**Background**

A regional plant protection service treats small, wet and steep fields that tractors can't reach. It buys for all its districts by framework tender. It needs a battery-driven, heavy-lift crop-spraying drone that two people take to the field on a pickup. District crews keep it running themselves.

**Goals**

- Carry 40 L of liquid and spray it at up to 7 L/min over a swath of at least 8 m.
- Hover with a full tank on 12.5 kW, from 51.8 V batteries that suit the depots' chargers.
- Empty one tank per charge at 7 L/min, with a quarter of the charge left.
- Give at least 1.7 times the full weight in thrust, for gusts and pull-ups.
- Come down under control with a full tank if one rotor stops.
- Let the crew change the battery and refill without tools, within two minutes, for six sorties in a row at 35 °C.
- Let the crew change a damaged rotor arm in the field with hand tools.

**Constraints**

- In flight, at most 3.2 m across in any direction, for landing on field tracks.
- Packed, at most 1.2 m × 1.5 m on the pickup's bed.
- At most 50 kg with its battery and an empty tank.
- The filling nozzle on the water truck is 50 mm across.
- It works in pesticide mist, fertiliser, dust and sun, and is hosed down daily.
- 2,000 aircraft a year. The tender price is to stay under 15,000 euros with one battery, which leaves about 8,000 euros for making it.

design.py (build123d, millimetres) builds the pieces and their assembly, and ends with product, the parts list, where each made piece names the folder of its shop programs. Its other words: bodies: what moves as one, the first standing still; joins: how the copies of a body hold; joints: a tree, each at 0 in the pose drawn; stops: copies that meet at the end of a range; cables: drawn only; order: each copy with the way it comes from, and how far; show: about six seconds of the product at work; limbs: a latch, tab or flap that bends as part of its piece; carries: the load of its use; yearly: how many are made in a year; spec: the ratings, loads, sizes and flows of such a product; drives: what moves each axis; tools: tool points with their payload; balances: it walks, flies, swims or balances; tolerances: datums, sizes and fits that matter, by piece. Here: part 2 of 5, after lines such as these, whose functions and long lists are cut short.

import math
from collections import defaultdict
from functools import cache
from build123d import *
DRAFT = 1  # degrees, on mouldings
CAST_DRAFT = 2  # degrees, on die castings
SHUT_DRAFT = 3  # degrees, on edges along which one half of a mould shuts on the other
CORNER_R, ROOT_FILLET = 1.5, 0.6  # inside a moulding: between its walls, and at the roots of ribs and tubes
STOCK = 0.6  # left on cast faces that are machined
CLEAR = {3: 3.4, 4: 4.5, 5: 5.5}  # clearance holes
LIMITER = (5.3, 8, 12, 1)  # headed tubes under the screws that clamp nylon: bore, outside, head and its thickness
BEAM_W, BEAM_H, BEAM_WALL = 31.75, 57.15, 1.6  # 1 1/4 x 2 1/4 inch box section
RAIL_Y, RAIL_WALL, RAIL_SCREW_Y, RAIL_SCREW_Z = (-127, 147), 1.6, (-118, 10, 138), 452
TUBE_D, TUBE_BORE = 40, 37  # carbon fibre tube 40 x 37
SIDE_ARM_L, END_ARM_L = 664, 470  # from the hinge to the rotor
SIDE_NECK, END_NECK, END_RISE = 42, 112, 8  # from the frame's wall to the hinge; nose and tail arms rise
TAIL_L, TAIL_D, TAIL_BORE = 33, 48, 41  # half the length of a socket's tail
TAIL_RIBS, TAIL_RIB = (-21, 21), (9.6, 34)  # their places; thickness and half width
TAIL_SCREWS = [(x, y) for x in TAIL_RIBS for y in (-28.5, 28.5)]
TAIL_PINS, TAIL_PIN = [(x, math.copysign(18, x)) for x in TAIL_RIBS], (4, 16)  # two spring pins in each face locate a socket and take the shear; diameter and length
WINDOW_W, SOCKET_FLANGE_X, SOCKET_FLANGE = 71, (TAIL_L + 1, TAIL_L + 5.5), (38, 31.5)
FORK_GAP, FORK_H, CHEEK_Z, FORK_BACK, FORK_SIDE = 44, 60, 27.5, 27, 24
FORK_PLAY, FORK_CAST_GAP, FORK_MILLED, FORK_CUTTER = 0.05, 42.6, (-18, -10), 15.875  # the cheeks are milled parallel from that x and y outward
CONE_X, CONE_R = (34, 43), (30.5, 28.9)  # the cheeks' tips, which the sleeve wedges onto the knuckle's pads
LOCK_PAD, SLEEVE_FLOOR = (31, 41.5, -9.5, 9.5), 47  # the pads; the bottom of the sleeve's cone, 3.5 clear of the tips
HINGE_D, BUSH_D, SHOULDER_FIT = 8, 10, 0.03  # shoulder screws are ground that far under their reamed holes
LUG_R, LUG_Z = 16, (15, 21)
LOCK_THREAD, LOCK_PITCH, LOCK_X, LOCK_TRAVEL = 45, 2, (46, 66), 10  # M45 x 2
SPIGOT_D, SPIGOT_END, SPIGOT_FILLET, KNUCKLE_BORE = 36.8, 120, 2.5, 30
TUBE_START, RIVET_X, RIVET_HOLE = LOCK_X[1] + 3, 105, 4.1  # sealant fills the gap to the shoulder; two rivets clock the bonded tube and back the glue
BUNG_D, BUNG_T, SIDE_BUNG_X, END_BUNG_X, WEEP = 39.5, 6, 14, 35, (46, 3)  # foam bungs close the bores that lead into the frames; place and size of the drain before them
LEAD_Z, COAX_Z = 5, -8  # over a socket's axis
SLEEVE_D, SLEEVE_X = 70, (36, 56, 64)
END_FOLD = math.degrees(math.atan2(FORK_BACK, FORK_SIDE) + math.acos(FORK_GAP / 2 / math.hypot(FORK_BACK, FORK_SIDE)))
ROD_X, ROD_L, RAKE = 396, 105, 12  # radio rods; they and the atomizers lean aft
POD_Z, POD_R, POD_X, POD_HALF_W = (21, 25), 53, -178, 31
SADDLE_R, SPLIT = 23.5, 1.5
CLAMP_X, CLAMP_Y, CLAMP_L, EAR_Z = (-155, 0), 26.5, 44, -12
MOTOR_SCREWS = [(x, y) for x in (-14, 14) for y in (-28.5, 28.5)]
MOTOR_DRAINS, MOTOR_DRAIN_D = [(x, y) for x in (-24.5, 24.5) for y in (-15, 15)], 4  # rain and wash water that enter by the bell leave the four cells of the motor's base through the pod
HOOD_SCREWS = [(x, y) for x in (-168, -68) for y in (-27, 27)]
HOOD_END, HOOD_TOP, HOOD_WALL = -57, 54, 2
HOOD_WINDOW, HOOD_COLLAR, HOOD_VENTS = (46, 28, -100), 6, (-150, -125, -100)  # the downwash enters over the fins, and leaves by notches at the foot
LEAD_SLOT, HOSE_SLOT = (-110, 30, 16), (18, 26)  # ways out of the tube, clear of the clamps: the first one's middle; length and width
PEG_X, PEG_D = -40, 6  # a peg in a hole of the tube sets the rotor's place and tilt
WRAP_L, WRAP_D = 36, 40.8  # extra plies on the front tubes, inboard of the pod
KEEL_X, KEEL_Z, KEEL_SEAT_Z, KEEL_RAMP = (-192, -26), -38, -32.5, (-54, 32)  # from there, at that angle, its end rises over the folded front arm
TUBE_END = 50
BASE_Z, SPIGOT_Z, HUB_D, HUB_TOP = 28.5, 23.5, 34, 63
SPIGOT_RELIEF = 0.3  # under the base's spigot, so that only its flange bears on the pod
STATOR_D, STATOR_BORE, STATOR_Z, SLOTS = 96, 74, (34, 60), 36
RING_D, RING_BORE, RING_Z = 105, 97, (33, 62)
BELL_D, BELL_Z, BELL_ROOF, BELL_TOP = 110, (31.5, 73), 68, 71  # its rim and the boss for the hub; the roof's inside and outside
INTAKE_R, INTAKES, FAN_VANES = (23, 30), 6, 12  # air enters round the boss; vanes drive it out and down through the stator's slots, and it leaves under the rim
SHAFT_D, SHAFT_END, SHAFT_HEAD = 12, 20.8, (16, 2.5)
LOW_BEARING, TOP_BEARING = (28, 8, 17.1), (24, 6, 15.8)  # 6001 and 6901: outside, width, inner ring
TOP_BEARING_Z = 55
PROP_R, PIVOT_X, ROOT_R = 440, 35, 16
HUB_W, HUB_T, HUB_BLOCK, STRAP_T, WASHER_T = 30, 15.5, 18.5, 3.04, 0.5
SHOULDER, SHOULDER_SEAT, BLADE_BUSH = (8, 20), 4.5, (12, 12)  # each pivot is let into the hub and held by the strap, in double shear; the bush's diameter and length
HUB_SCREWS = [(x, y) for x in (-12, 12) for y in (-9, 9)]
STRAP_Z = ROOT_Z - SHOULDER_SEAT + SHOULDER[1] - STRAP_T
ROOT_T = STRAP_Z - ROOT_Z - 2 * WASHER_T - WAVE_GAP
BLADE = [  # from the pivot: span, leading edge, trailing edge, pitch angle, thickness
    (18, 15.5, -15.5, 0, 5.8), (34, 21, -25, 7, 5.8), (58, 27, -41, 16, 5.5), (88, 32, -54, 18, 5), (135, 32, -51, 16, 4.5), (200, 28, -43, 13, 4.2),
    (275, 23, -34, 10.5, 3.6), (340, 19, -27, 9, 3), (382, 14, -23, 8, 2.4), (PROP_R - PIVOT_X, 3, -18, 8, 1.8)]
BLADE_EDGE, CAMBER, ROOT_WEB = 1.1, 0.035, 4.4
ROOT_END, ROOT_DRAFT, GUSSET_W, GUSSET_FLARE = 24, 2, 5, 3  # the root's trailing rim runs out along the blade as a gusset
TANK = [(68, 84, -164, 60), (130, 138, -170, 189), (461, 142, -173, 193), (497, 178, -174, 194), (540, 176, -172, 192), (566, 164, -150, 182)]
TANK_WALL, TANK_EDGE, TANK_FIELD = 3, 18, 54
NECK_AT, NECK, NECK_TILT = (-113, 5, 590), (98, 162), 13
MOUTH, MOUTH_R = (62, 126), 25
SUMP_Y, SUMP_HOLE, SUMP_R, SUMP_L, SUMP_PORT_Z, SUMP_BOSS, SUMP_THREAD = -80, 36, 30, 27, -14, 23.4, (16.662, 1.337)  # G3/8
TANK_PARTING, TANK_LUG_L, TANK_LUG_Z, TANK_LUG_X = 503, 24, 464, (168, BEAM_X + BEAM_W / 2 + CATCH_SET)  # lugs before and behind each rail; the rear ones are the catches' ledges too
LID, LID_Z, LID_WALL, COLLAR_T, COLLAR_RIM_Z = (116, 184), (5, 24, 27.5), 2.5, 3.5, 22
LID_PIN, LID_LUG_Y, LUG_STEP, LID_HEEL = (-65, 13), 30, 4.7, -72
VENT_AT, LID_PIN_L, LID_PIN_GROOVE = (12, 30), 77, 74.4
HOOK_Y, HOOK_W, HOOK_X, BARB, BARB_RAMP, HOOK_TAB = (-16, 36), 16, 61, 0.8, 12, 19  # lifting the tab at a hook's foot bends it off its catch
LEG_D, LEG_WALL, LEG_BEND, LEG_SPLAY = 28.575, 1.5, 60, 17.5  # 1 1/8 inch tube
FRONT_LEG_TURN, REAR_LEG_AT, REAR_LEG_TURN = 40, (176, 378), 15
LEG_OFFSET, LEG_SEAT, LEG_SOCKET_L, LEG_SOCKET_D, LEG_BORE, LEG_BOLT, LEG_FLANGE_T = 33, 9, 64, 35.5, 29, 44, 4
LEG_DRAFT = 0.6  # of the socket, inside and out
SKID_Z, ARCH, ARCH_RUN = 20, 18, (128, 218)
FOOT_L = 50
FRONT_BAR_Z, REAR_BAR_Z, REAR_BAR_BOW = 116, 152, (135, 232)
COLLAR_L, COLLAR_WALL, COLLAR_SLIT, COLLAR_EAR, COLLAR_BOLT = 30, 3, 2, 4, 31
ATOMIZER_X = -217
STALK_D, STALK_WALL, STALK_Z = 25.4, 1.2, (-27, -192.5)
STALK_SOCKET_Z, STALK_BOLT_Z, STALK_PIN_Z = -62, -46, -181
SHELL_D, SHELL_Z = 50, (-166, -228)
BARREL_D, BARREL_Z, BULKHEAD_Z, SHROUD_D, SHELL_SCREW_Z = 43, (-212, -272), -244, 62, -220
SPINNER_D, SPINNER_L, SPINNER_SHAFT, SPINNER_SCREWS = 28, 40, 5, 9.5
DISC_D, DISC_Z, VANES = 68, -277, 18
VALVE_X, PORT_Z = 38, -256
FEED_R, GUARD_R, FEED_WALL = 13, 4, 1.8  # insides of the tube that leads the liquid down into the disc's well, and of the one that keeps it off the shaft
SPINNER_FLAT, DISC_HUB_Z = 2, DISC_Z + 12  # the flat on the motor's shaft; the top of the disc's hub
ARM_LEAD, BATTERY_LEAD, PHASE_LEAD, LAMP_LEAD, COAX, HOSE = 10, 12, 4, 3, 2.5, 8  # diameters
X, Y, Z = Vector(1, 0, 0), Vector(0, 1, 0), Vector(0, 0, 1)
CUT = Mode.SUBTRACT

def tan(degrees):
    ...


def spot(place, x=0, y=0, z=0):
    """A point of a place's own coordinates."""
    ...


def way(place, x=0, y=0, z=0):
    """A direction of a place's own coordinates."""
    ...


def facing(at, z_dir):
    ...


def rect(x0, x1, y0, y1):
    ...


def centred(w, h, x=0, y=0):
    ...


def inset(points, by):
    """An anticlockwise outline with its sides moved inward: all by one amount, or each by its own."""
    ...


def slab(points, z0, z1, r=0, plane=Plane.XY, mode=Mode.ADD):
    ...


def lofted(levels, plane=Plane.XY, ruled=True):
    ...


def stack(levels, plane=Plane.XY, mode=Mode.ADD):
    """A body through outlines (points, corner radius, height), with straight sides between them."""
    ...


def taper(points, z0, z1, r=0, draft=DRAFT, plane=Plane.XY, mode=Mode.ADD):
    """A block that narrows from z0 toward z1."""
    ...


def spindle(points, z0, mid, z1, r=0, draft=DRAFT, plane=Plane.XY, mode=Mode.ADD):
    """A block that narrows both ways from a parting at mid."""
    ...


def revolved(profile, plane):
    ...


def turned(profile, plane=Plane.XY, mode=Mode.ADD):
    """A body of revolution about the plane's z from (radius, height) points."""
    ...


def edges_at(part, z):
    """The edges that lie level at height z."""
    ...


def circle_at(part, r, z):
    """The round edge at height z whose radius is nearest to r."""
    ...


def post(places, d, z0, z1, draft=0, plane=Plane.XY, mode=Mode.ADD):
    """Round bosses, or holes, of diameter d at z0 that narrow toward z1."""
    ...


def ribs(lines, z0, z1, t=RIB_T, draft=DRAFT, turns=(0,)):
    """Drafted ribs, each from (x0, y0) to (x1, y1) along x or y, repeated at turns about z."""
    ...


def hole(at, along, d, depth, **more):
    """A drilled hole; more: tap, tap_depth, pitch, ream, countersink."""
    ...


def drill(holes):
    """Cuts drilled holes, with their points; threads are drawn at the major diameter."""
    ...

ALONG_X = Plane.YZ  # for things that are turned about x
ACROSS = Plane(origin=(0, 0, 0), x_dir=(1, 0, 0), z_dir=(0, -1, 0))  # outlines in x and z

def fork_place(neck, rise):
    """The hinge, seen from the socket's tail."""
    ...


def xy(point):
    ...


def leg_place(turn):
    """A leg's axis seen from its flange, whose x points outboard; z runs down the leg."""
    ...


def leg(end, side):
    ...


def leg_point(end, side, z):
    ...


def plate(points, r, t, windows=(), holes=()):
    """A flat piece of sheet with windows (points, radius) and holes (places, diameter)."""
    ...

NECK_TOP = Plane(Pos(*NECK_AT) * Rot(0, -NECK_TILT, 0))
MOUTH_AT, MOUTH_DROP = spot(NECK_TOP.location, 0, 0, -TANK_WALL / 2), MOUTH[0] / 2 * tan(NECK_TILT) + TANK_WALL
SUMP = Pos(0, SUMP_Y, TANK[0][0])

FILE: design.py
def tank_lug(plan, by):
    with BuildPart() as lug:
        taper(inset(plan, by), TANK_PARTING - by, TANK_LUG_Z + by)
        fillet(lug.edges(), TANK_WALL - by / 3)
    return lug.part


@cache
def tank_body(by=0):
    """The tank's outside, or with by the room that far inside it: a sharp core, grown round by the radius of its edges."""
    flank, front, back = (inset([(-1000, TANK[0][0]), *[(sign * row[k], row[0]) for row in TANK], (-1000, TANK[-1][0])], TANK_EDGE)[1:-1] for k, sign in ((1, 1), (2, -1), (3, 1)))
    with BuildPart() as neck:
        taper(inset(centred(*NECK, *NECK_AT[:2]), by), TANK[-1][0] - 20, NECK_AT[2] + 20, 36 - by, 3)
        split(bisect_by=NECK_TOP.offset(-by), keep=Keep.BOTTOM)
        fillet(neck.faces().sort_by(Axis.Z)[-1].edges(), 7 - by)
    with BuildPart() as tank:
        stack([(rect(-x, x, -y0, y1), 0, z) for (x, z), (y0, _), (y1, _) in zip(flank, front, back)])
        offset(amount=TANK_EDGE - by, kind=Kind.ARC)
        field = rect(-TANK_FIELD, TANK_FIELD, TANK[-1][2] - 30, TANK[-1][3] + 30)
        taper(inset(field, -by / 3), TANK[-1][0] + 0.5 - by, TANK[-1][0] - 1.5 - by, draft=55, mode=CUT)  # a shallow channel along the top
        add(neck.part)
        fillet(tank.edges(Select.NEW), 4 + by)
        for side in (1, -1):
            for rail_end, onward, tip in zip(RAIL_Y, (-1, 1), TANK_LUG_X):
                add(tank_lug(rect(*sorted((side * 120, side * tip)), *sorted(rail_end + onward * run for run in (0.8, TANK_LUG_L))), by))
                fillet(tank.edges(Select.NEW), 1 + by)
    return tank.part


def make_tank():
    with BuildPart() as tank:
        add(tank_body())
        add(tank_body(TANK_WALL), mode=CUT)
        slab(centred(*MOUTH), -MOUTH_DROP, MOUTH_DROP, MOUTH_R, Plane(MOUTH_AT), CUT)
        post([(0, 0)], SUMP_HOLE, -1, 2 * TANK_WALL, plane=Plane(SUMP), mode=CUT)
    return tank.part


SUMP_PORT = Plane(origin=(0, -SUMP_R, SUMP_PORT_Z), x_dir=X, z_dir=-Y)
SUMP_HOLES = [hole(SUMP_PORT.origin, Y, 15, SUMP_R - 6, tap=SUMP_THREAD[0], pitch=SUMP_THREAD[1], tap_depth=SUMP_R - 10)]


def sump_port_core(mode=CUT):
    post([(0, 0)], 14.4, 0, 10 - SUMP_R, DRAFT, SUMP_PORT, mode)


@cache
def sump_moulding():  # a cup that is welded under the tank; it takes knocks from below, and the outlet leaves it level
    r, wall = SUMP_HOLE / 2 - 0.2, 3.4
    with BuildPart() as sump:
        turned([(0, -SUMP_L), (r - 2, -SUMP_L), (r - 0.4, 2 - SUMP_L), (r, -3.5), (SUMP_R - 0.1, -3.5), (SUMP_R, 0), (r, 0), (r - 0.1, TANK_WALL), (0, TANK_WALL)])
        post([(0, 0)], SUMP_BOSS, 10 - SUMP_R, 0, DRAFT, SUMP_PORT)
        post([(0, 0)], 2 * (r - wall), TANK_WALL, wall - SUMP_L, DRAFT, mode=CUT)
        sump_port_core()
    return sump.part


def make_sump():
    with BuildPart() as sump:
        add(sump_moulding())
        drill(SUMP_HOLES)
    return sump.part


def lid_radii(r):
    return [r + 16, r + 16, r, r]


def lug_holes(y, d):
    return [hole((LID_PIN[0], side * (y + 3), LID_PIN[1]), -Y * side, d, 7) for side in (1, -1)]


SEAL_RIM, SEAL_EYE, SEAL_T = inset(centred(*MOUTH), -3), inset(centred(*MOUTH), 7), 3
COLLAR_HOLES, LID_HOLES = lug_holes(LID_LUG_Y, 4.1), lug_holes(LID_LUG_Y + LUG_STEP, 4.2)


@cache
def collar_moulding():
    throat, x = centred(MOUTH[0] - 0.4, MOUTH[1] - 0.4), LID_PIN[0]
    with BuildPart() as collar:
        taper(centred(LID[0] - 4, LID[1] - 4), 0, COLLAR_T, lid_radii(22))
        taper(rect(x - 16, -40, -LID_LUG_Y - 10, LID_LUG_Y + 10), 0, COLLAR_T, 4)
        for y in HOOK_Y:  # catches
            taper(rect(40, HOOK_X - 0.4, y - HOOK_W / 2, y + HOOK_W / 2), 0, COLLAR_T, 1, 8)
        spindle(throat, -TANK_WALL - 2, 0, COLLAR_RIM_Z, MOUTH_R)
        spindle(inset(throat, 3.2), -TANK_WALL - 3, 0, COLLAR_RIM_Z + 1, MOUTH_R - 3, -0.6, mode=CUT)
        for y in (LID_LUG_Y - 0.6, 0.6 - LID_LUG_Y):
            stack([(centred(12, 5.6, x, y), 0, COLLAR_T - 0.5), (centred(11, 5.3, x, y), 0, LID_PIN[1] + 2.5), (centred(5, 5.2, x, y), 0, LID_PIN[1] + 5.5)])
    return collar.part


def make_filler_collar():
    with BuildPart() as collar:
        add(collar_moulding())
        drill(COLLAR_HOLES)
    return collar.part


def lid_lug(side):
    """A hinge lug of the lid, seen from above."""
    y = side * (LID_LUG_Y + LUG_STEP)
    return rect(LID_HEEL - 0.3, -LID[0] / 2 + 3.3, y - 2.2, y + 2.2)


def hook_bracket(y):
    return rect(LID[0] / 2 - 4, HOOK_X + 2.6, y - HOOK_BRACKET_W / 2, y + HOOK_BRACKET_W / 2)


HOOK_NOSE, HOOK_FOOT, HOOK_BRACKET_W = HOOK_X - 0.4 - BARB, -8, HOOK_W + 6


def hook_side():
    """A hook from the side: its back, the thumb tab, the lead-in and the barb."""
    x, roof, slope = HOOK_X, LID_Z[1], tan(BARB_RAMP)
    tab = [(x + 1, HOOK_FOOT), (x + HOOK_TAB, HOOK_FOOT), (x + HOOK_TAB - 0.3, HOOK_FOOT + 2.6), (x + 2.9, HOOK_FOOT + 3.2)]
    return [*tab, (x + 2.6, roof + 0.5), (x + 2.6, roof + 1), (x + 0.3, roof + 1), (x, 0.4 * slope), (HOOK_NOSE, -BARB * slope), (HOOK_NOSE, -1)]


def hook_shaped(side, y):
    """An outline in x and z, as wide as the hook at y, which narrows toward its foot."""
    half, foot = HOOK_W / 2, HOOK_W / 2 - (LID_Z[2] - HOOK_FOOT) * tan(SHUT_DRAFT)
    with BuildPart() as hook:
        slab(side, -y - HOOK_W, -y + HOOK_W, plane=ACROSS)
        slab([(y - foot, HOOK_FOOT), (y + foot, HOOK_FOOT), (y + half, LID_Z[2]), (y - half, LID_Z[2])], 0, LID[0], plane=ALONG_X, mode=Mode.INTERSECT)
    return hook.part


@cache
def lid_moulding():
    low, roof, top = LID_Z
    head, foot = (HOOK_BRACKET_W / 2 + (roof + 0.5 - z) * tan(SHUT_DRAFT) for z in (roof + 0.5, low))  # half widths of the pad under a hook's bracket
    with BuildPart() as lid:
        stack([(centred(*LID), lid_radii(24), low), (inset(centred(*LID), 0.5), lid_radii(24), roof), (inset(centred(*LID), 3), lid_radii(22), top)])
        taper(inset(centred(*LID), LID_WALL), low, roof, lid_radii(21.5), 2, mode=CUT)
        for x, w in ((-30, 12), (12, 34)):  # two sunk fields, each between ribs
            taper(centred(w, 132, x, 8), top, top - 1, 4, 20, mode=CUT)
            for edge in (-1, 1):
                taper(centred(3, 128, x + edge * (w / 2 + 3), 8), top - 0.5, top + 4, 1, 5)
        for side in (1, -1):  # hinge lugs; their heels stop the open lid
            lug = lid_lug(side)
            stack([(inset(lug, [0.15, 1.6, 0.15, 8]), 0, low), (inset(lug, [0, 1.6, 0, 0]), 0, LID_PIN[1] - 1), (inset(lug, [0.2, 1.2, 0.2, 0.25]), 0, roof), (inset(lug, [0.25, 0, 0.25, 0.3]), 0, top)])
        for y in HOOK_Y:  # snap hooks, each under a window
            slab(hook_bracket(y), roof + 0.5, top, 2)
            stack([(rect(56.5, LID[0] / 2 + 0.1, y - foot, y + foot), 0, low), (rect(56.5, HOOK_X - 2.6, y - head, y + head), 0, roof + 0.5)])
            add(hook_shaped(rect(HOOK_X - 2.6, HOOK_X + 0.3, roof, top), y), mode=CUT)
            add(hook_shaped(hook_side(), y))
        taper(inset(SEAL_EYE, -0.1), roof + 0.2, roof - 5, MOUTH_R - 7, 0.5)  # the seal is stretched over this rib
        taper(inset(SEAL_EYE, 2), roof - 5, roof, MOUTH_R - 9, mode=CUT)
        post([VENT_AT, *centred(5.6, 5.6, *VENT_AT)], 2, roof, top, mode=CUT)  # for the vent valve's stem and its air
    return lid.part


def make_lid():
    with BuildPart() as lid:
        add(lid_moulding())
        drill(LID_HOLES)
    return lid.part


def make_lid_seal():
    return plate(SEAL_RIM, MOUTH_R + 3, SEAL_T, [(SEAL_EYE, MOUTH_R - 7)])


# ---------------------------------------------------------------- arm hinge

def socket_holes(neck, rise):
    tail = Rot(0, rise, 0)
    screws = [hole(spot(tail, x, y, up * BEAM_H / 2), way(tail, 0, 0, -up), 4.2, 19, tap=5, tap_depth=16) for x, y in TAIL_SCREWS for up in (1, -1)]
    pins = [hole(spot(tail, x, y * up, up * BEAM_H / 2), way(tail, 0, 0, -up), TAIL_PIN[0], 14) for x, y in TAIL_PINS for up in (1, -1)]
    weep = [hole((WEEP[0], 0, -26), Z, WEEP[1], 10)] * bool(rise)
    return screws + pins + weep + [hole((TAIL_L + neck, 0, FORK_H / 2), -Z, HINGE_D - 0.2, FORK_H + 4, ream=HINGE_D, countersink=HINGE_D + 1)]


def socket_bore(neck, mode=CUT):
    """The way for the leads, along the socket."""
    end = TAIL_L + neck - FORK_BACK + 2
    turned([(0, -TAIL_L), (TAIL_BORE / 2, -TAIL_L), (TAIL_BORE / 2 - (end + TAIL_L) * tan(1.2), end), (0, end)], ALONG_X, mode)


def between_cheeks(ends, neck, mode=CUT):
    """The room between the cheeks as cast, beyond a line through points (x, y) of the fork."""
    half = lambda y: FORK_CAST_GAP / 2 + (y + FORK_GAP / 2) * tan(0.55)
    stack([(rect(x, 70, -half(y), half(y)), 0, -y) for x, y in ends], Plane(fork_place(neck, 0) * ACROSS.location), mode)


def fork_gap(neck, out=50, mode=CUT):
    """Open to the side that the arm folds to. Its back wall is the open stop."""
    between_cheeks([(-FORK_BACK - (y - FORK_SIDE) * tan(DRAFT), y) for y in (-FORK_GAP / 2, out)], neck, mode)
    between_cheeks([(33, -36), (32, -FORK_GAP / 2)], neck, mode)


def cone_r(x):
    return CONE_R[0] + (CONE_R[1] - CONE_R[0]) * (x - CONE_X[0]) / (CONE_X[1] - CONE_X[0])


def fork_head(neck, rise):
    """The fork before the room between its cheeks is taken out."""
    fork, end = fork_place(neck, 0), CONE_X[1] + 0.5
    sideways, lean = Plane(fork * ACROSS.location), 50 * tan(SHUT_DRAFT)
    with BuildPart() as folded:  # nose and tail sockets have a second pair of tips, on which the sleeve locks the folded arm
        turned([(0, 12), (cone_r(12), 12), (CONE_R[1], CONE_X[1]), (20, end), (0, end)], Plane(fork * Rot(0, 0, END_FOLD) * ALONG_X.location))
        between_cheeks([(-45, -FORK_GAP / 2), (-45, 50)], neck)
    with BuildPart() as head:
        turned([(0, -34), (21, -34), (28, -31), (35, -23), (35, CONE_X[0] - 5), (CONE_R[0], CONE_X[0]), (cone_r(end + 1), end + 1), (0, end + 1)], Plane(fork * ALONG_X.location))
        slab([(-45, -50), (end - lean, -50), (end, 0), (end - lean, 50), (-45, 50)], -50, 50, plane=Plane(fork), mode=Mode.INTERSECT)  # the tips' ends fall away from the parting
        slab(centred(120, 120), -50, -FORK_SIDE - 0.5, plane=sideways, mode=CUT)
        if rise:
            add(folded.part)
        spindle(rect(-45, 60, -CHEEK_Z, CHEEK_Z), -50, 0, 28, plane=sideways, mode=Mode.INTERSECT)
        for up in (1, -1):  # seats for the bolt's head and nut
            post([(0, 0)], 32, up * (CHEEK_Z - 1.5), up * (FORK_H / 2 + 1), 30, Plane(fork))
        spindle(rect(-45, 60, -FORK_H / 2, FORK_H / 2), -50, 0, 50, draft=0.55, plane=sideways, mode=Mode.INTERSECT)
    return head.part


def socket_body(neck, rise, as_cast):
    """Built along its bore; it leaves its die sideways. As cast, the faces that floor and deck clamp have stock."""
    tail, fork, reach = Rot(0, rise, 0), fork_place(neck, 0), TAIL_L + neck
    lift = sum(SOCKET_FLANGE_X) / 2 * tan(rise)
    with BuildPart() as socket:
        add(fork_head(neck, rise))
        swell = [(TAIL_D / 2, TAIL_L + 1), (25.5, TAIL_L + 4)] * (neck > SIDE_NECK)
        turned([(0, -TAIL_L + 2), (TAIL_D / 2 - 5, -TAIL_L + 2), (TAIL_D / 2, -TAIL_L + 3), *swell, (TAIL_D / 2, reach - FORK_BACK - 2), (0, reach - FORK_BACK - 2)], ALONG_X)
        spindle(rect(*SOCKET_FLANGE_X, -SOCKET_FLANGE[1], SOCKET_FLANGE[1] + lift), -SOCKET_FLANGE[0], 0, SOCKET_FLANGE[0], 1.5, plane=Plane(tail * ACROSS.location))  # closes the frame's window
        for x in TAIL_RIBS:
            spindle(centred(TAIL_RIB[0], BEAM_H + 2 * STOCK + 0.6, x), -TAIL_RIB[1], 0, TAIL_RIB[1], draft=0.7, plane=Plane(tail * ACROSS.location))
            for up in () if as_cast else (1, -1):
                slab(centred(TAIL_RIB[0] + 1, 80, x), up * BEAM_H / 2, up * 40, plane=Plane(tail), mode=CUT)
        socket_bore(neck)
        fork_gap(neck)
        if not as_cast:
            for up in (1, -1):
                lane = Plane(fork * Pos(0, 0, up * (FORK_GAP + FORK_PLAY - FORK_CUTTER) / 2) * ACROSS.location)
                slab(rect(FORK_MILLED[0], 70, -FORK_CUTTER / 2, FORK_CUTTER / 2), -60, -FORK_MILLED[1], plane=lane, mode=CUT)
                post([(FORK_MILLED[0], 0)], FORK_CUTTER, -60, -FORK_MILLED[1], plane=lane, mode=CUT)
    return socket.part


def socket(neck, rise):
    with BuildPart() as part:
        add(socket_body(neck, rise, False))
        drill(socket_holes(neck, rise))
    return part.part


def make_side_socket():
    return socket(SIDE_NECK, 0)


def make_end_socket():
    return socket(END_NECK, END_RISE)


SOCKET_BUNG_HOLES = [((0, LEAD_Z), ARM_LEAD), ((0, COAX_Z), BUNG_T / 2)]


def make_socket_bung():  # the slug stays in a hole that isn't used; the slit by which the leads go in isn't drawn
    with BuildPart() as bung:
        post([(0, 0)], BUNG_D, 0, BUNG_T)
        for at, d in SOCKET_BUNG_HOLES:
            post([at], d, 0, BUNG_T, mode=CUT)
    return bung.part


KNUCKLE_X, RELIEF = 19, (42, 41.8)  # where the barrel starts; the thread's relief: start and diameter
KNUCKLE_PROFILE = [(FORK_GAP / 2, RELIEF[0]), (RELIEF[1] / 2, RELIEF[0]), (RELIEF[1] / 2, LOCK_X[0]), (LOCK_THREAD / 2, LOCK_X[0] + LOCK_PITCH), (LOCK_THREAD / 2, LOCK_X[1] - 1.3), (LOCK_THREAD / 2 - 1.3, LOCK_X[1]),
                   (SPIGOT_D / 2, LOCK_X[1]), (SPIGOT_D / 2, SPIGOT_END - 1), (SPIGOT_D / 2 - 1, SPIGOT_END)]
KNUCKLE_HOLES = [hole((0, 0, LUG_Z[1]), -Z, BUSH_D - 0.3, 2 * LUG_Z[1] + 4, ream=BUSH_D), *[hole((RIVET_X, side * SPIGOT_D / 2, 0), -Y * side, RIVET_HOLE, 5) for side in (1, -1)]]
BUSH_SEAT_D = 16  # cast proud and milled, with the pads


def knuckle_room(mode=CUT, out=0):
    """The room between the lugs, where the leads bend."""
    stack([(centred(70, 2 * LUG_Z[0] + 2 * (5 - x) * tan(1.1)), 0, x) for x in (-LUG_R - 10 - out, KNUCKLE_X + 1)], ALONG_X, mode)


def knuckle_bore(mode=CUT):
    end, r = SPIGOT_END + 2, KNUCKLE_BORE / 2 - 1.2
    turned([(0, KNUCKLE_X), (r, KNUCKLE_X), (r + (end - KNUCKLE_X) * tan(1), end), (0, end)], ALONG_X, mode)


def knuckle(barrel, stock=0):
    with BuildPart() as part:
        turned([(0, KNUCKLE_X), (FORK_GAP / 2, KNUCKLE_X), *barrel, (0, SPIGOT_END)], ALONG_X)
        if not stock:
            fillet(part.edges().filter_by(GeomType.CIRCLE).filter_by(lambda edge: abs(edge.arc_center.X - LOCK_X[1]) < 0.01).sort_by(SortBy.RADIUS)[0], SPIGOT_FILLET)
        for up in (1, -1):  # the pads' flanks are ramps, which lead them in between the cheeks
            foot, high = LUG_Z[1] - 1.5, FORK_GAP / 2 + stock
            slab(rect(0, RELIEF[0], -30, 30), up * LUG_Z[1], up * 30, mode=CUT)
            stack([(rect(*LOCK_PAD), 0, up * foot), (inset(rect(*LOCK_PAD), [(high - foot) * tan(lean) for lean in (50, 10, 50, 10)]), 0, up * high)])
            if stock:
                post([(0, 0)], BUSH_SEAT_D, up * LUG_Z[1], up * (LUG_Z[1] + stock), 10)
        spindle(rect(-LUG_R, 36, -LUG_R, LUG_R), -LUG_Z[1], 0, LUG_Z[1], [LUG_R - 2, 5, 5, LUG_R - 2], CAST_DRAFT)
        knuckle_room()
        knuckle_bore()
    return part.part


def knuckle_casting():
    r = LOCK_THREAD / 2 + STOCK
    return knuckle([(FORK_GAP / 2, RELIEF[0] + 1), (r, RELIEF[0] + 3), (r, LOCK_X[1] + STOCK), (r - 2, LOCK_X[1] + STOCK + 0.2),
                    (SPIGOT_D / 2 + STOCK, TUBE_START), (SPIGOT_D / 2 + STOCK, SPIGOT_END)], STOCK)


def make_knuckle():
    with BuildPart() as part:
        add(knuckle(KNUCKLE_PROFILE))
        drill(KNUCKLE_HOLES)
    return part.part


SLEEVE_OUTSIDE = [(SLEEVE_D / 2 - 2, SLEEVE_X[0]), (SLEEVE_D / 2, SLEEVE_X[0] + 2), (SLEEVE_D / 2, SLEEVE_X[1] - 4), (SLEEVE_D / 2 - 4, SLEEVE_X[1]), (26.5, SLEEVE_X[1]), (26.5, SLEEVE_X[2] - 1), (25.5, SLEEVE_X[2])]
SLEEVE_INSIDE = [(cone_r(SLEEVE_X[0]) + 0.6, SLEEVE_X[0]), (cone_r(SLEEVE_X[0] + 0.6), SLEEVE_X[0] + 0.6), (cone_r(SLEEVE_FLOOR), SLEEVE_FLOOR), (LOCK_THREAD / 2, SLEEVE_FLOOR), (LOCK_THREAD / 2, SLEEVE_X[2])]


def make_lock_sleeve():
    with BuildPart() as sleeve:
        turned(SLEEVE_OUTSIDE + SLEEVE_INSIDE[::-1])
    return sleeve.part


def arm_tube(length, hose=False, rod=False):
    """Carbon fibre tube, bought cut to length, drilled and slotted in one jig. Its inner ply is glass, which keeps the carbon off the knuckle."""
    with BuildPart() as tube:
        turned(rect(TUBE_BORE / 2, TUBE_D / 2, TUBE_START, length + TUBE_END), ALONG_X)
        post([(RIVET_X, 0)], RIVET_HOLE, -TUBE_D, TUBE_D, plane=ACROSS, mode=CUT)
        post([(length + PEG_X, 0)], PEG_D + 0.1, 0, TUBE_D, mode=CUT)
        slab(centred(*LEAD_SLOT[1:], length + LEAD_SLOT[0]), 0, TUBE_D, 7, mode=CUT)
        if hose:
            slab(centred(*HOSE_SLOT, length + ATOMIZER_X + VALVE_X - 2), -TUBE_D, 0, 8, mode=CUT)
        if rod:
            turned(rect(TUBE_BORE / 2, WRAP_D / 2, length + POD_X - 2 - WRAP_L, length + POD_X - 2), ALONG_X)
            post([(ROD_X, 0)], 8, -TUBE_D, 0, mode=CUT)
    return tube.part


def make_front_arm_tube():
    return arm_tube(SIDE_ARM_L, rod=True)


def make_rear_arm_tube():
    return arm_tube(SIDE_ARM_L, hose=True)


def make_end_arm_tube():
    return arm_tube(END_ARM_L)


# ---------------------------------------------------------------- pod

CLAMP_SCREWS = [(x, side * CLAMP_Y) for x in CLAMP_X for side in (1, -1)]
SADDLES, MID_SADDLE = [x + step for x in CLAMP_X for step in (-19, 19)], -78
POD_HOLES = [hole((x, y, SPLIT), Z, 4.2, 17, tap=5, tap_depth=14) for x, y in CLAMP_SCREWS]


def tube_seat(mode=CUT):
    turned(rect(0, TUBE_D / 2, -300, 100), ALONG_X, mode)


@cache
def pod_casting():
    under, top = POD_Z
    with BuildPart() as pod:
        post([(0, 0)], 2 * POD_R, top, under, CAST_DRAFT)
        taper(rect(POD_X, -30, -POD_HALF_W, POD_HALF_W), top, under, 6, CAST_DRAFT)
        ribs([(POD_X + 4, side * 22.2, 38, side * 22.2) for side in (1, -1)], under + 0.2, SPLIT, 3.8, CAST_DRAFT)
        ribs([(x, -20.5, x, 20.5) for x in (*SADDLES, MID_SADDLE)], under + 0.2, SPLIT + 1.5, 4.4, CAST_DRAFT)
        post(CLAMP_SCREWS, 11.6, top, SPLIT, CAST_DRAFT)
        post(CLAMP_SCREWS, 3.9, SPLIT, top, DRAFT, mode=CUT)  # cored for the drill
        tube_seat()
        turned([(0, under), (PEG_D / 2 + 0.03, under), (PEG_D / 2 - 0.08, TUBE_BORE / 2 - 0.7), (PEG_D / 2 - 0.8, TUBE_BORE / 2 - 1.5), (0, TUBE_BORE / 2 - 1.5)], Plane(Pos(PEG_X, 0)))
        post([(0, 0)], HUB_D + 0.15, SPIGOT_Z - SPIGOT_RELIEF, top, -CAST_DRAFT, mode=CUT)  # centres the motor, and keeps its lower bearing in
        post([(0, 0)], 24.5, SPIGOT_Z - SPIGOT_RELIEF, under, CAST_DRAFT, mode=CUT)
        post(MOTOR_SCREWS, CLEAR[4] + 0.3, top, under, CAST_DRAFT, mode=CUT)
        post(MOTOR_DRAINS, MOTOR_DRAIN_D + 0.5, top, under, CAST_DRAFT, mode=CUT)
        post(HOOD_SCREWS, CLEAR[3] + 0.3, top, under, CAST_DRAFT, mode=CUT)
        taper(centred(LEAD_SLOT[1] - 1, LEAD_SLOT[2], LEAD_SLOT[0]), top, under, 7, CAST_DRAFT, mode=CUT)
    return pod.part


def make_pod():
    with BuildPart() as pod:
        add(pod_casting())
        drill(POD_HOLES)
    return pod.part

def half_clamp(draft):
    """A half shell under the tube, with an ear on each side."""
    turned([(0, -CLAMP_L / 2), (SADDLE_R, -CLAMP_L / 2), (SADDLE_R, CLAMP_L / 2), (0, CLAMP_L / 2)], ALONG_X)
    taper(centred(CLAMP_L - 0.1, 80), -SPLIT, -30, draft=draft, mode=Mode.INTERSECT)
    for side in (1, -1):
        taper(centred(13, 16, 0, side * (CLAMP_Y - 1.5)), -SPLIT, EAR_Z, 6, draft)


def clamp_holes(draft, mode=CUT):
    post([(0, side * CLAMP_Y) for side in (1, -1)], CLEAR[5] - 2 * (EAR_Z + SPLIT) * tan(draft), -SPLIT, EAR_Z, draft, mode=mode)


def make_clamp_cap():
    with BuildPart() as cap:
        half_clamp(CAST_DRAFT)
        tube_seat()
        clamp_holes(CAST_DRAFT)
    return cap.part


KEEL_PLAN, KEEL_SCREWS = rect(*KEEL_X, -24.5, 24.5), CLAMP_SCREWS[:2]
KEEL_WINDOW, KEEL_WALL = centred(14, 39, ATOMIZER_X + VALVE_X - 1), 2.5
KEEL_SLOPE = Plane(Pos(KEEL_RAMP[0], 0, KEEL_Z) * Rot(0, -KEEL_RAMP[1], 0))


def keel_body(by=0):
    with BuildPart() as keel:
        taper(inset(KEEL_PLAN, by), -SPLIT, KEEL_Z + by, 7 - by)
        fillet(keel.edges().group_by(Axis.Z)[0], 4 - by)
        split(bisect_by=KEEL_SLOPE.offset(by), keep=Keep.TOP)
    return keel.part


def creases(part):
    """The edges at which two faces meet at an angle."""
    normals = defaultdict(list)
    for face in part.faces():
        for edge in face.edges():
            normals[edge].append(face.normal_at(edge.center()))
    return ShapeList(edge for edge, (a, b) in normals.items() if a.get_angle(b) > 10)


def keel_pockets():
    """The room inside, between two saddle ribs and the pads behind the screws' bosses."""
    floor = KEEL_Z + KEEL_WALL
    with BuildPart() as room:
        taper(inset(KEEL_PLAN, KEEL_WALL), -SPLIT, floor, 7 - KEEL_WALL)
        split(bisect_by=KEEL_SLOPE.offset(KEEL_WALL), keep=Keep.TOP)
        for x in (SADDLES[1], MID_SADDLE):
            taper(centred(2.8, 60, x), floor, -SPLIT, draft=0.6, mode=CUT)
        for x, y in KEEL_SCREWS:
            taper(centred(13, 10, x, math.copysign(24, y)), floor, -SPLIT, CORNER_R, 0.6, mode=CUT)
        fillet([edge for edge in creases(room) if edge.center().Z < -SPLIT - 0.1], 1.2)
    return room.part


def make_keel():
    """Takes the place of the inner clamp cap on the rear arms, and covers the hose where it leaves the tube."""
    with BuildPart() as keel:
        add(keel_body())
        post(KEEL_SCREWS, 14, -SPLIT, KEEL_Z, DRAFT)
        add(keel_pockets(), mode=CUT)
        tube_seat()
        post(KEEL_SCREWS, CLEAR[5] + 0.6, -SPLIT, KEEL_SEAT_Z, 0.5, mode=CUT)
        post(KEEL_SCREWS, 9.4, KEEL_Z, KEEL_SEAT_Z, DRAFT, mode=CUT)
        slab(KEEL_WINDOW, KEEL_Z, KEEL_Z + 2.6, 5, mode=CUT)
    return keel.part


HOOD_PLAN = rect(POD_X, HOOD_END, -POD_HALF_W, POD_HALF_W)


def hood_body(by=0):
    with BuildPart() as hood:
        base = inset(HOOD_PLAN, by)
        stack([(base, 6 - by, POD_Z[1] - by), (inset(base, 0.5), 6 - by, HOOD_TOP - 10 - by / 2), (inset(base, [6, 2, 6, 14]), 6 - by, HOOD_TOP - by)])
    return hood.part


def hood_room():
    with BuildPart() as room:
        add(hood_body(HOOD_WALL))
        for z in (HOOD_TOP - HOOD_WALL, HOOD_TOP - 10 - HOOD_WALL / 2):
            fillet(edges_at(room, z), CORNER_R)
    return room.part


def hood_notches(mode=CUT):
    """For the phase leads, and for the cooling air."""
    taper(centred(8, 17, HOOD_END - 1), POD_Z[1], POD_Z[1] + 6, draft=5, mode=mode)
    for x in HOOD_VENTS:
        for side in (1, -1):
            taper(centred(18, 8, x, side * (POD_HALF_W - 1)), POD_Z[1], POD_Z[1] + 6, draft=5, mode=mode)


def make_controller_hood():
    z = POD_Z[1]
    with BuildPart() as bosses:
        post(HOOD_SCREWS, 6.6, HOOD_TOP, z, 0.6)
        add(hood_body(HOOD_WALL / 4), mode=Mode.INTERSECT)
    with BuildPart() as hood:
        add(hood_body())
        add(hood_room(), mode=CUT)
        taper(inset(centred(*HOOD_WINDOW), -2), HOOD_TOP - 0.5, HOOD_TOP - HOOD_COLLAR, 5, 8)
        fillet(hood.edges(Select.NEW), HOOD_WALL / 2)
        taper(centred(*HOOD_WINDOW), HOOD_TOP, HOOD_TOP - HOOD_COLLAR, 3, 8, mode=CUT)
        add(bosses.part)
        post(HOOD_SCREWS, 2.5, z, z + 20, 0.5, mode=CUT)
        hood_notches()
    return hood.part


LENS_STEP = 0  # the lamp's board lies against this height


def make_lamp_lens():
    r = TUBE_BORE / 2 - 0.1
    with BuildPart() as lens:
        with BuildSketch(Plane.XZ):
            with BuildLine():
                Polyline((18, 11), (18.4, 2.5), (TUBE_D / 2, 2.5), (TUBE_D / 2 + 0.05, 0), (r, 0), (r - 0.15, -10), (16.3, -10), (16.1, LENS_STEP), (15, LENS_STEP), (14.9, 2), (14.8, 11))
                TangentArc((14.8, 11), (2, 25.3), tangent=(-0.02, 1))
                Polyline((2, 25.3), (0, 25.3), (0, 28), (2, 28))
                TangentArc((18, 11), (2, 28), tangent=(-0.04, 1))
            make_face()
        revolve(axis=Axis.Z)
    return lens.part


# ---------------------------------------------------------------- motor

BASE_HOLES = [hole((x, y, POD_Z[1]), Z, 3.3, 12, tap=4, tap_depth=9.5) for x, y in MOTOR_SCREWS]
LOW_BEARING_TOP, TOP_BEARING_TOP = SPIGOT_Z + LOW_BEARING[1], TOP_BEARING_Z + TOP_BEARING[1]
STATOR_SEAT = STATOR_BORE - 0.06  # leaves room for the glue
SEAT_PRESS = 0.015  # the bearings' seats are N7, and the rings go in with retaining compound for 150 C
LEAD_NOTCH = rect(-POD_R - 5, -40, -9, 9)


def base_bore(stock):
    low, top = ((size[0] - SEAT_PRESS) / 2 - stock for size in (LOW_BEARING, TOP_BEARING))
    lean = 0.8 * stock
    return [(low + 0.5 * (not stock), SPIGOT_Z - stock), (low, SPIGOT_Z + 0.5), (low - lean / 2, LOW_BEARING_TOP - stock), (top, LOW_BEARING_TOP - stock), (top - lean, TOP_BEARING_TOP - stock), (10, TOP_BEARING_TOP - stock), (10, HUB_TOP)]


def motor_base(stock):
    seat, under, lean = STATOR_SEAT / 2 + stock, POD_Z[1] - stock, stock * 0.8
    with BuildPart() as base:
        turned([*base_bore(stock), (15.5, HUB_TOP), (17.3, BASE_Z), (33, BASE_Z), (34.2, STATOR_Z[1] - 1), (seat - 0.5, STATOR_Z[1] - 1), (seat, STATOR_Z[1] - 1.5), (seat + lean, STATOR_Z[0] + stock), (38.6, STATOR_Z[0] + stock),
                (38.8, BASE_Z), (POD_R - 0.15, BASE_Z), (POD_R, POD_Z[1]), *[(POD_R, under)] * bool(stock), (HUB_D / 2 + stock, under), (HUB_D / 2 + stock, SPIGOT_Z - stock)])
        post(MOTOR_SCREWS, 9.5, BASE_Z - 0.5, 40.5, CAST_DRAFT)
        ribs([(17, 0, 33.4, 0)], BASE_Z - 0.5, STATOR_Z[1] - 8, 3.8, CAST_DRAFT, range(0, 360, 90))
        post(MOTOR_DRAINS, MOTOR_DRAIN_D, BASE_Z, under, CAST_DRAFT, mode=CUT)
        taper(LEAD_NOTCH, BASE_Z + 0.1, under - 0.1, 3, CAST_DRAFT, mode=CUT)
    return base.part


def make_motor_base():
    with BuildPart() as base:
        add(motor_base(0))
        drill(BASE_HOLES)
    return base.part


BELL_BOSS = (21, HUB_TOP + 1.2)  # radius and underside
BELL_HOLES = [hole((x, y, BELL_Z[1]), -Z, 3.3, 14, tap=4, tap_depth=10.5) for x, y in HUB_SCREWS]


def bell(stock):
    low, top = BELL_Z
    r, seat, nose = BELL_D / 2, RING_D / 2 - stock, TOP_BEARING_TOP - stock
    bore = [(SHAFT_D / 2 - stock * 1.8, top), (SHAFT_D / 2 - stock, nose)]
    with BuildPart() as part:
        turned([*bore, (7.6, nose), (7.7, BELL_BOSS[1]), (BELL_BOSS[0] - 1, BELL_BOSS[1]), (BELL_BOSS[0], BELL_ROOF), (49, BELL_ROOF), (50.5, RING_Z[1]), *[(50.6, RING_Z[1] - stock)] * bool(stock), (seat - stock, RING_Z[1] - stock), (seat, low),
                (r, low), (r - 0.7, BELL_TOP - 2), (r - 2.7, BELL_TOP), (INTAKE_R[0] - 0.5, BELL_TOP), (INTAKE_R[0] - 1, top)])
        turned([(INTAKE_R[0] + 0.2, BELL_ROOF), (INTAKE_R[1] - 0.2, BELL_ROOF), (INTAKE_R[1], BELL_TOP), (INTAKE_R[0], BELL_TOP)], mode=CUT)
        ribs([(INTAKE_R[0] + 2, 0, INTAKE_R[1] - 2, 0)], BELL_ROOF, BELL_TOP, 7, 3, range(0, 360, 360 // INTAKES))  # spokes
        ribs([(BELL_BOSS[0], 0, 49.5, 0)], BELL_ROOF + 0.5, BELL_ROOF - 3.4, 2.6, 5, range(0, 360, 360 // INTAKES))
        ribs([(INTAKE_R[1] + 3, 0, 49.5, 0)], BELL_ROOF + 0.5, BELL_ROOF - 3.4, 2.6, 5, range(360 // FAN_VANES, 360, 360 // INTAKES))
    return part.part


def make_bell():
    with BuildPart() as part:
        add(bell(0))
        drill(BELL_HOLES)
    return part.part


CIRCLIP_GROOVE = (11.5, 1.1)  # DIN 471 12 x 1
SHAFT_PRESS, SHAFT_PILOT = 0.04, SHAFT_HEAD[0] - 0.06


def make_motor_shaft():
    r, high, (groove, wide) = SHAFT_D / 2, SHAFT_HEAD[1], CIRCLIP_GROOVE
    with BuildPart() as shaft:
        turned([(0, SHAFT_END), (r - 0.4, SHAFT_END), (r, SHAFT_END + 0.4), (r, SPIGOT_Z - wide), (groove / 2, SPIGOT_Z - wide), (groove / 2, SPIGOT_Z), (r, SPIGOT_Z), (r, TOP_BEARING_TOP),
                (r + SHAFT_PRESS / 2, TOP_BEARING_TOP + 0.5), (r + SHAFT_PRESS / 2, BELL_Z[1]), (SHAFT_PILOT / 2, BELL_Z[1]), (SHAFT_PILOT / 2, BELL_Z[1] + high), (0, BELL_Z[1] + high)])
    return shaft.part


SPACER_D, SPACER_BORE, SPACER_L = 15.5, 12.2, TOP_BEARING_Z - LOW_BEARING_TOP
SPACER_FLANGE = (TOP_BEARING[0] - 0.6, SPACER_L / 2 - 1.5, SPACER_L / 2 + 1.5)  # centres it in the bore until the shaft is in: diameter, from and to


def make_bearing_spacer():
    with BuildPart() as spacer:
        turned(rect(SPACER_BORE / 2, SPACER_D / 2, 0, SPACER_L))
        turned(rect(SPACER_BORE / 2, SPACER_FLANGE[0] / 2, *SPACER_FLANGE[1:]))
    return spacer.part


# ---------------------------------------------------------------- propeller

PIVOTS = [(PIVOT_X, 0), (-PIVOT_X, 0)]
HUB_H, LEAD_IN = STRAP_Z - BELL_Z[1], 0.5
STRAP_HOLES = [hole((x, y, STRAP_T), -Z, SHOULDER[0] - 0.2, STRAP_T + 3, ream=SHOULDER[0]) for x, y in PIVOTS]


def make_blade_hub():
    with BuildPart() as hub:
        with BuildSketch():
            SlotCenterToCenter(2 * PIVOT_X, HUB_W)
        extrude(amount=HUB_T)
        slab(centred(2 * HUB_BLOCK, HUB_W), HUB_T, HUB_H)
        post([(0, 0)], SHAFT_HEAD[0], 0, HUB_H, mode=CUT)
        post([(0, 0)], SHAFT_HEAD[0] + 2 * LEAD_IN, 0, LEAD_IN, 45, mode=CUT)
        post(HUB_SCREWS, CLEAR[4], 0, HUB_H, mode=CUT)
        post(PIVOTS, 6, 0, HUB_T, mode=CUT)  # tapped M6
        post(PIVOTS, SHOULDER[0], HUB_T - SHOULDER_SEAT, HUB_T, mode=CUT)
    return hub.part


def strap_blank():
    with BuildPart() as strap:
        with BuildSketch():
            SlotCenterToCenter(2 * PIVOT_X, HUB_W)
            Circle(7, mode=CUT)
            with Locations(*HUB_SCREWS):
                Circle(CLEAR[4] / 2, mode=CUT)
        extrude(amount=STRAP_T)
    return strap.part


def make_blade_strap():
    with BuildPart() as strap:
        add(strap_blank())
        drill(STRAP_HOLES)
    return strap.part


CHORD = (0, 0.04, 0.12, 0.3, 0.5, 0.75, 1)  # stations from the leading edge
FULLNESS = (0, 0.42, 0.76, 1, 0.88, 0.5, 0)


def camber_line(row, hand):
    x, lead, trail, pitch, _ = row
    arch = 4 * CAMBER * (lead - trail) * min(pitch / 8, 1)
    return [Vector(x, hand * (y := lead + (trail - lead) * s), y * tan(pitch) + arch * s * (1 - s)) for s in CHORD]


def gusset_section(a, b, t):
    """Across a blade's gusset: t thick, and drafted both ways from the parting between a and b, which are (y, z)."""
    lean = math.copysign(t / 2 * tan(ROOT_DRAFT), b[0] - a[0])
    return [a, (a[0] + lean, a[1] - t / 2), (b[0] - lean, b[1] - t / 2), b, (b[0] - lean, b[1] + t / 2), (a[0] + lean, a[1] + t / 2)]


def blade(hand):
    """hand: 1 for a rotor that turns anticlockwise, seen from above."""
    sections, root = [], rect(-ROOT_R, ROOT_END, -ROOT_R, ROOT_R)
    for row in BLADE:
        skins = [[p + Z * up * (BLADE_EDGE + (row[4] - BLADE_EDGE) * f) / 2 for p, f in zip(camber_line(row, hand), FULLNESS)] for up in (1, -1)]
        top, bottom = (Edge.make_spline(skin, parameters=list(CHORD)) for skin in skins)
        sections.append(Face(Wire([top, Edge.make_line(skins[0][-1], skins[1][-1]), bottom, Edge.make_line(skins[1][0], skins[0][0])])))
    foot, rim = (gusset_section((hand * (wide - ROOT_R), 0), (-hand * ROOT_R, 0), ROOT_T) for wide in (GUSSET_W + GUSSET_FLARE, GUSSET_W))
    middle, aft = camber_line(BLADE[2], hand)[4:6]
    run_out = gusset_section(*[(p.Y, p.Z) for p in (aft + (middle - aft).normalized() * GUSSET_W, aft)], BLADE_EDGE)
    with BuildPart() as part:
        spindle(root, -ROOT_T / 2, 0, ROOT_T / 2, [ROOT_R - 0.4, 3, 3, ROOT_R - 0.4], ROOT_DRAFT)
        stack([(foot, 0, ROOT_R), (foot, 0, ROOT_END - 1), (rim, 0, ROOT_END - 1 + GUSSET_FLARE), (run_out, 0, BLADE[2][0])], ALONG_X)
        loft(sections)
        for up in (1, -1):  # the root is cored from both faces, round a hub for the bush
            taper(inset(root, [3.2, 1.8, 3.2, 3.2]), up * ROOT_T / 2, up * ROOT_WEB / 2, [ROOT_R - 3.6, 2, 2, ROOT_R - 3.6], 5, mode=CUT)
            post([(0, 0)], BLADE_BUSH[0] + 8.6, up * (ROOT_WEB / 2 - 0.1), up * ROOT_T / 2, 5)
        post([(0, 0)], BLADE_BUSH[0] - 0.08, -ROOT_T / 2, ROOT_T / 2, mode=CUT)
    return part.part


def make_blade_anticlockwise():
    return blade(1)


def make_blade_clockwise():
    return blade(-1)


# ---------------------------------------------------------------- atomizer

STALK_SOCKET_D = 32
STALK_BOLT = [hole((STALK_SOCKET_D / 2 + 1, 0, STALK_BOLT_Z), -X, 4.2, STALK_SOCKET_D + 2)]
STALK_PIN = [hole((0, side * SHELL_D / 2, STALK_PIN_Z), -Y * side, 4, SHELL_D / 2 - 10) for side in (1, -1)]
STALK_HOLES = STALK_BOLT + [hole((0, STALK_D / 2, STALK_PIN_Z), -Y, 4.2, STALK_D + 1)]
SHELL_SCREWS = [facing((0, side * (SHELL_D / 2 - (SHELL_SCREW_Z - SHELL_Z[1]) * tan(DRAFT)), SHELL_SCREW_Z), (0, side, tan(DRAFT))) for side in (1, -1)]
SHELL_HOLES = STALK_PIN + [hole(spot(at), -way(at, 0, 0, 1), CLEAR[3], 4) for at in SHELL_SCREWS]
PORT_X, SPOUT_X = BARREL_D / 2 + 3, FEED_R - 0.8  # the valve's spout ends inside the feed tube
BARREL_INSERTS = [at * Pos(0, 0, -3.4) for at in SHELL_SCREWS]
BARREL_HOLES = [hole(spot(at, 0, 0, 0.5), -way(at, 0, 0, 1), 4, 5.5) for at in BARREL_INSERTS] + [hole((PORT_X, 0, PORT_Z), -X, 9, 13, tap=10, pitch=1, tap_depth=10)]
SHELL_LEAD = (18.7, 0)


@cache
def stalk_clamp_moulding():
    with BuildPart() as clamp:
        half_clamp(DRAFT)
        post([(0, 0)], STALK_SOCKET_D + 2 * (-12 - STALK_BOLT_Z) * tan(0.6), -12, STALK_SOCKET_Z, 0.6)
        tube_seat()
        post([(0, 0)], STALK_D + 0.8, STALK_SOCKET_Z, STALK_Z[0], 0.6, mode=CUT)
        post([(0, 0)], STALK_D - 1.6, STALK_Z[0], -10, DRAFT, mode=CUT)
        clamp_holes(DRAFT)
    return clamp.part


def make_stalk_clamp():
    with BuildPart() as clamp:
        add(stalk_clamp_moulding())
        drill(STALK_BOLT)
    return clamp.part


def make_stalk():
    with BuildPart() as stalk:
        turned(rect(STALK_D / 2 - STALK_WALL, STALK_D / 2, *STALK_Z[::-1]))
        drill(STALK_HOLES)
    return stalk.part


def barrel_r(z):
    return BARREL_D / 2 + (BARREL_Z[0] - z) * tan(DRAFT)


@cache
def shell_moulding():
    top, low = SHELL_Z
    r, seat, floor = SHELL_D / 2, STALK_D / 2, STALK_Z[1] - CORNER_R  # the pinned stalk ends above the floor's round corner
    crown = r - (top - 2 - low) * tan(DRAFT)
    with BuildPart() as shell:
        turned([(r, low), (crown, top - 2), (crown - 2, top), (seat + 0.35, top), (seat + 0.05, floor), (0, floor), (0, floor - 2.5), (seat + 2.4, floor - 2.5), (seat + 3, top - 3),
                (barrel_r(top - 3) + 0.4, top - 3), (barrel_r(low) + 0.2, low)])
        fillet([circle_at(shell, wall, top - 3) for wall in (seat + 3, barrel_r(top))] + [circle_at(shell, seat, floor)], CORNER_R)
        post([SHELL_LEAD], 4.6, top - 3 - CORNER_R, top, mode=CUT)
    return shell.part


def make_atomizer_shell():
    with BuildPart() as shell:
        add(shell_moulding())
        drill(SHELL_HOLES)
    return shell.part


@cache
def barrel_moulding():
    top, low = BARREL_Z
    with BuildPart() as barrel:
        turned([(barrel_r(top), top), (barrel_r(low + 9), low + 9), (SHROUD_D / 2, low + 2), (SHROUD_D / 2, low), (0, low), (0, top)])
        fillet(circle_at(barrel, barrel_r(low + 9), low + 9), 2 * CORNER_R)
        taper(rect(15, PORT_X + 0.25, -8, 8), low + 4, PORT_Z + 9, 2)  # a pad for the valve's port
        turned([(0, top), (barrel_r(top) - 2.8, top), (barrel_r(top) - 3.2, BULKHEAD_Z), (0, BULKHEAD_Z)], mode=CUT)
        turned([(0, BULKHEAD_Z - 3), (19.2, BULKHEAD_Z - 3), (19.6, low + 7.5), (SHROUD_D / 2 - 2.2, low), (0, low)], mode=CUT)
        for r, end in ((FEED_R, DISC_Z - 0.5), (GUARD_R, DISC_HUB_Z + 1)):
            lean = (BULKHEAD_Z - 3 - end) * tan(0.6)
            turned([(r, BULKHEAD_Z - 3), (r + FEED_WALL, BULKHEAD_Z - 3), (r + FEED_WALL - lean, end), (r + lean, end)])
        fillet([circle_at(barrel, 19, z) for z in (BULKHEAD_Z, BULKHEAD_Z - 3)] + [circle_at(barrel, FEED_R + FEED_WALL, BULKHEAD_Z - 3)], CORNER_R)
        fillet([circle_at(barrel, r, BULKHEAD_Z - 3) for r in (FEED_R, GUARD_R + FEED_WALL)], ROOT_FILLET)
        for side in (1, -1):  # pads for the inserts
            taper(centred(8, 3.6, 0, side * 18.5), BULKHEAD_Z - 0.5, top - 1, draft=0.6)
        post([(0, 0)], 2 * GUARD_R, BULKHEAD_Z - 3, BULKHEAD_Z, mode=CUT)
        post([(0, side * SPINNER_SCREWS) for side in (1, -1)], CLEAR[3], BULKHEAD_Z - 3, BULKHEAD_Z, mode=CUT)
    return barrel.part


def make_atomizer_barrel():
    with BuildPart() as barrel:
        add(barrel_moulding())
        drill(BARREL_HOLES)
    return barrel.part


def make_atomizer_disc():
    r, z = DISC_D / 2, DISC_Z
    with BuildPart() as disc:
        turned([(0, DISC_HUB_Z), (4.8, DISC_HUB_Z), (5.1, z - 2), (15, z - 2), (18.5, z), (r, z), (r, z - 2), (19, z - 2), (15.5, z - 4), (0, z - 4)])
        ribs([(19.5, 0, r - 1.3, 0)], z - 0.3, z + 2.5, 1.4, 3, range(0, 360, 360 // VANES))
        with BuildSketch(Plane.XY.offset(DISC_HUB_Z)):
            Circle(SPINNER_SHAFT / 2 + 0.13)
            with Locations((SPINNER_FLAT + 2.13, 0)):
                Rectangle(4, 8, mode=CUT)
        extrude(amount=z - 1 - DISC_HUB_Z, taper=0.55, mode=CUT)
        post([(0, 0)], CLEAR[3], z - 4, z - 1, mode=CUT)
    return disc.part


# ---------------------------------------------------------------- landing gear

def leg_socket_holes(turn):
    flange = leg_place(turn).inverse()
    screws = [hole(spot(flange, x, y, -LEG_FLANGE_T), way(flange, 0, 0, 1), LIMITER[1], LEG_FLANGE_T + 1) for x, y in TAIL_SCREWS]
    seat = hole((0, 0, LEG_SOCKET_L), -Z, LEG_BORE, LEG_SOCKET_L - LEG_SEAT)
    return screws + [seat, hole((0, LEG_SOCKET_D / 2 + 1, LEG_BOLT), -Y, 5.2, LEG_SOCKET_D + 2)]


@cache
def leg_socket_moulding(turn):
    """Built along the leg, which is the way that it leaves its mould."""
    flange = Plane(leg_place(turn).inverse())
    corners = [xy(spot(flange.location, x, y)) for x, y in rect(-31, LEG_OFFSET + 23, -38, 38)][::-1]
    with BuildPart() as socket:
        taper(corners, -30, 30, 9, 0.7)
        slab(centred(300, 300), -LEG_FLANGE_T, 0, plane=flange, mode=Mode.INTERSECT)
        sleeve = revolved([(0, -10), *[(LEG_SOCKET_D / 2 + (LEG_BOLT - z) * tan(LEG_DRAFT), z) for z in (-10, LEG_SOCKET_L)], (0, LEG_SOCKET_L)], Plane.XY)
        web = Plane(origin=(0, 0, 0), x_dir=Vector(*xy(way(flange.location, -1, 0, 0))), z_dir=Z)
        add([sleeve, lofted([(rect(0, 62, -2, 2), 0, -22), (rect(0, 17, -1.2, 1.2), 0, 40)], web)])  # with a gusset toward the inner screws
        fillet(socket.edges(Select.NEW).filter_by(lambda edge: flange.to_local_coords(edge @ 0.5).Z < -LEG_FLANGE_T / 2), CORNER_R)
        slab(centred(300, 300), 0, 60, plane=flange, mode=CUT)
        post([(0, 0)], LEG_D - 0.3, LEG_SOCKET_L, -12, LEG_DRAFT, mode=CUT)
    return socket.part


def leg_socket(turn):
    with BuildPart() as socket:
        add(leg_socket_moulding(turn))
        drill(leg_socket_holes(turn))
    return socket.part


def make_front_leg_socket_right():
    return leg_socket(FRONT_LEG_TURN)


def make_front_leg_socket_left():
    return leg_socket(-FRONT_LEG_TURN)


def make_rear_leg_socket():
    return leg_socket(0)


def skid_path(side):
    """Corners of the tube's centre line, from the front socket to the rear one."""
    front, rear = leg_point("front", side, SKID_Z), leg_point("rear", side, SKID_Z)
    run = (rear - front).normalized()
    arch = [front + run * ARCH_RUN[0], front + run * ARCH_RUN[1] + Z * ARCH, rear - run * ARCH_RUN[1] + Z * ARCH, rear - run * ARCH_RUN[0]]
    return [spot(leg("front", side), 0, 0, LEG_SEAT), front, *arch, rear, spot(leg("rear", side), 0, 0, LEG_SEAT)]


def bent_tube(corners, radius, d, wall):
    with BuildLine() as line:
        FilletPolyline(*corners, radius=radius) if len(corners) > 2 else Line(*corners)
    with BuildSketch(Plane(origin=corners[0], z_dir=corners[1] - corners[0])) as section:
        Circle(d / 2)
        Circle(d / 2 - wall, mode=CUT)
    sweep(section.sketch, line.line)


def skid_holes(side):
    return [hole(spot(leg(end, side), 0, LEG_D / 2, LEG_BOLT), -way(leg(end, side), 0, 1, 0), 5.2, LEG_D + 1) for end in ("front", "rear")]


def skid(side):
    with BuildPart() as tube:
        bent_tube(skid_path(side), LEG_BEND, LEG_D, LEG_WALL)
        drill(skid_holes(side))
    return tube.part


def make_skid_right():
    return skid(1)


def make_skid_left():
    return skid(-1)


def foot_places(side):
    path, found = skid_path(side), []
    for top, corner, onward in (path[:3], path[:-4:-1]):
        run = (onward - corner).normalized()
        bend = LEG_BEND * tan((corner - top).get_angle(run) / 2)
        found.append(Plane(origin=corner + run * (bend + FOOT_L / 2), x_dir=run, z_dir=Z).location)
    return found


def foot_seat(mode=CUT):
    turned(rect(0, LEG_D / 2 + 0.05, -FOOT_L / 2 - 1, FOOT_L / 2 + 1), ALONG_X, mode)


def make_foot():
    r = LEG_D / 2
    with BuildPart() as foot:
        stack([(centred(FOOT_L, 2 * r + 8), 2, -1), (centred(FOOT_L - 0.6, 2 * r + 7), 2, -10), (centred(FOOT_L - 1.5, 18), 2, -SKID_Z)])
        foot_seat()
    return foot.part


COLLAR_FACE, COLLAR_TIP = COLLAR_SLIT / 2 + COLLAR_EAR, COLLAR_BOLT + 9
LEG_COLLAR_HOLES = [hole((COLLAR_BOLT, COLLAR_FACE, 0), -Y, CLEAR[5], 2 * COLLAR_FACE + 1)]


def leg_collar_section():
    """The extrusion, before it is slit."""
    with BuildSketch() as section:
        Circle(LEG_D / 2 + COLLAR_WALL)
        Rectangle(COLLAR_TIP, 2 * COLLAR_FACE, align=(Align.MIN, Align.CENTER))
        Circle(LEG_D / 2, mode=CUT)
    return section.sketch


def make_leg_collar():
    with BuildPart() as collar:
        extrude(leg_collar_section(), amount=COLLAR_L / 2, both=True)
        slab(rect(0, COLLAR_TIP, -COLLAR_SLIT / 2, COLLAR_SLIT / 2), -COLLAR_L / 2, COLLAR_L / 2, mode=CUT)
        drill(LEG_COLLAR_HOLES)
    return collar.part


def collar_place(end, side):
    """A collar on its leg: x points along its ears to the crossbar, y along its bolt away from the crossbar's side."""
    at = leg_point(end, side, FRONT_BAR_Z if end == "front" else REAR_BAR_Z)
    toward = -X * side if end == "front" else Vector(side * REAR_BAR_BOW[0], REAR_BAR_BOW[1], at.Z) - at
    down = way(leg(end, side), 0, 0, 1)
    return Plane(origin=at, x_dir=toward - down * toward.dot(down), z_dir=down * -side).location
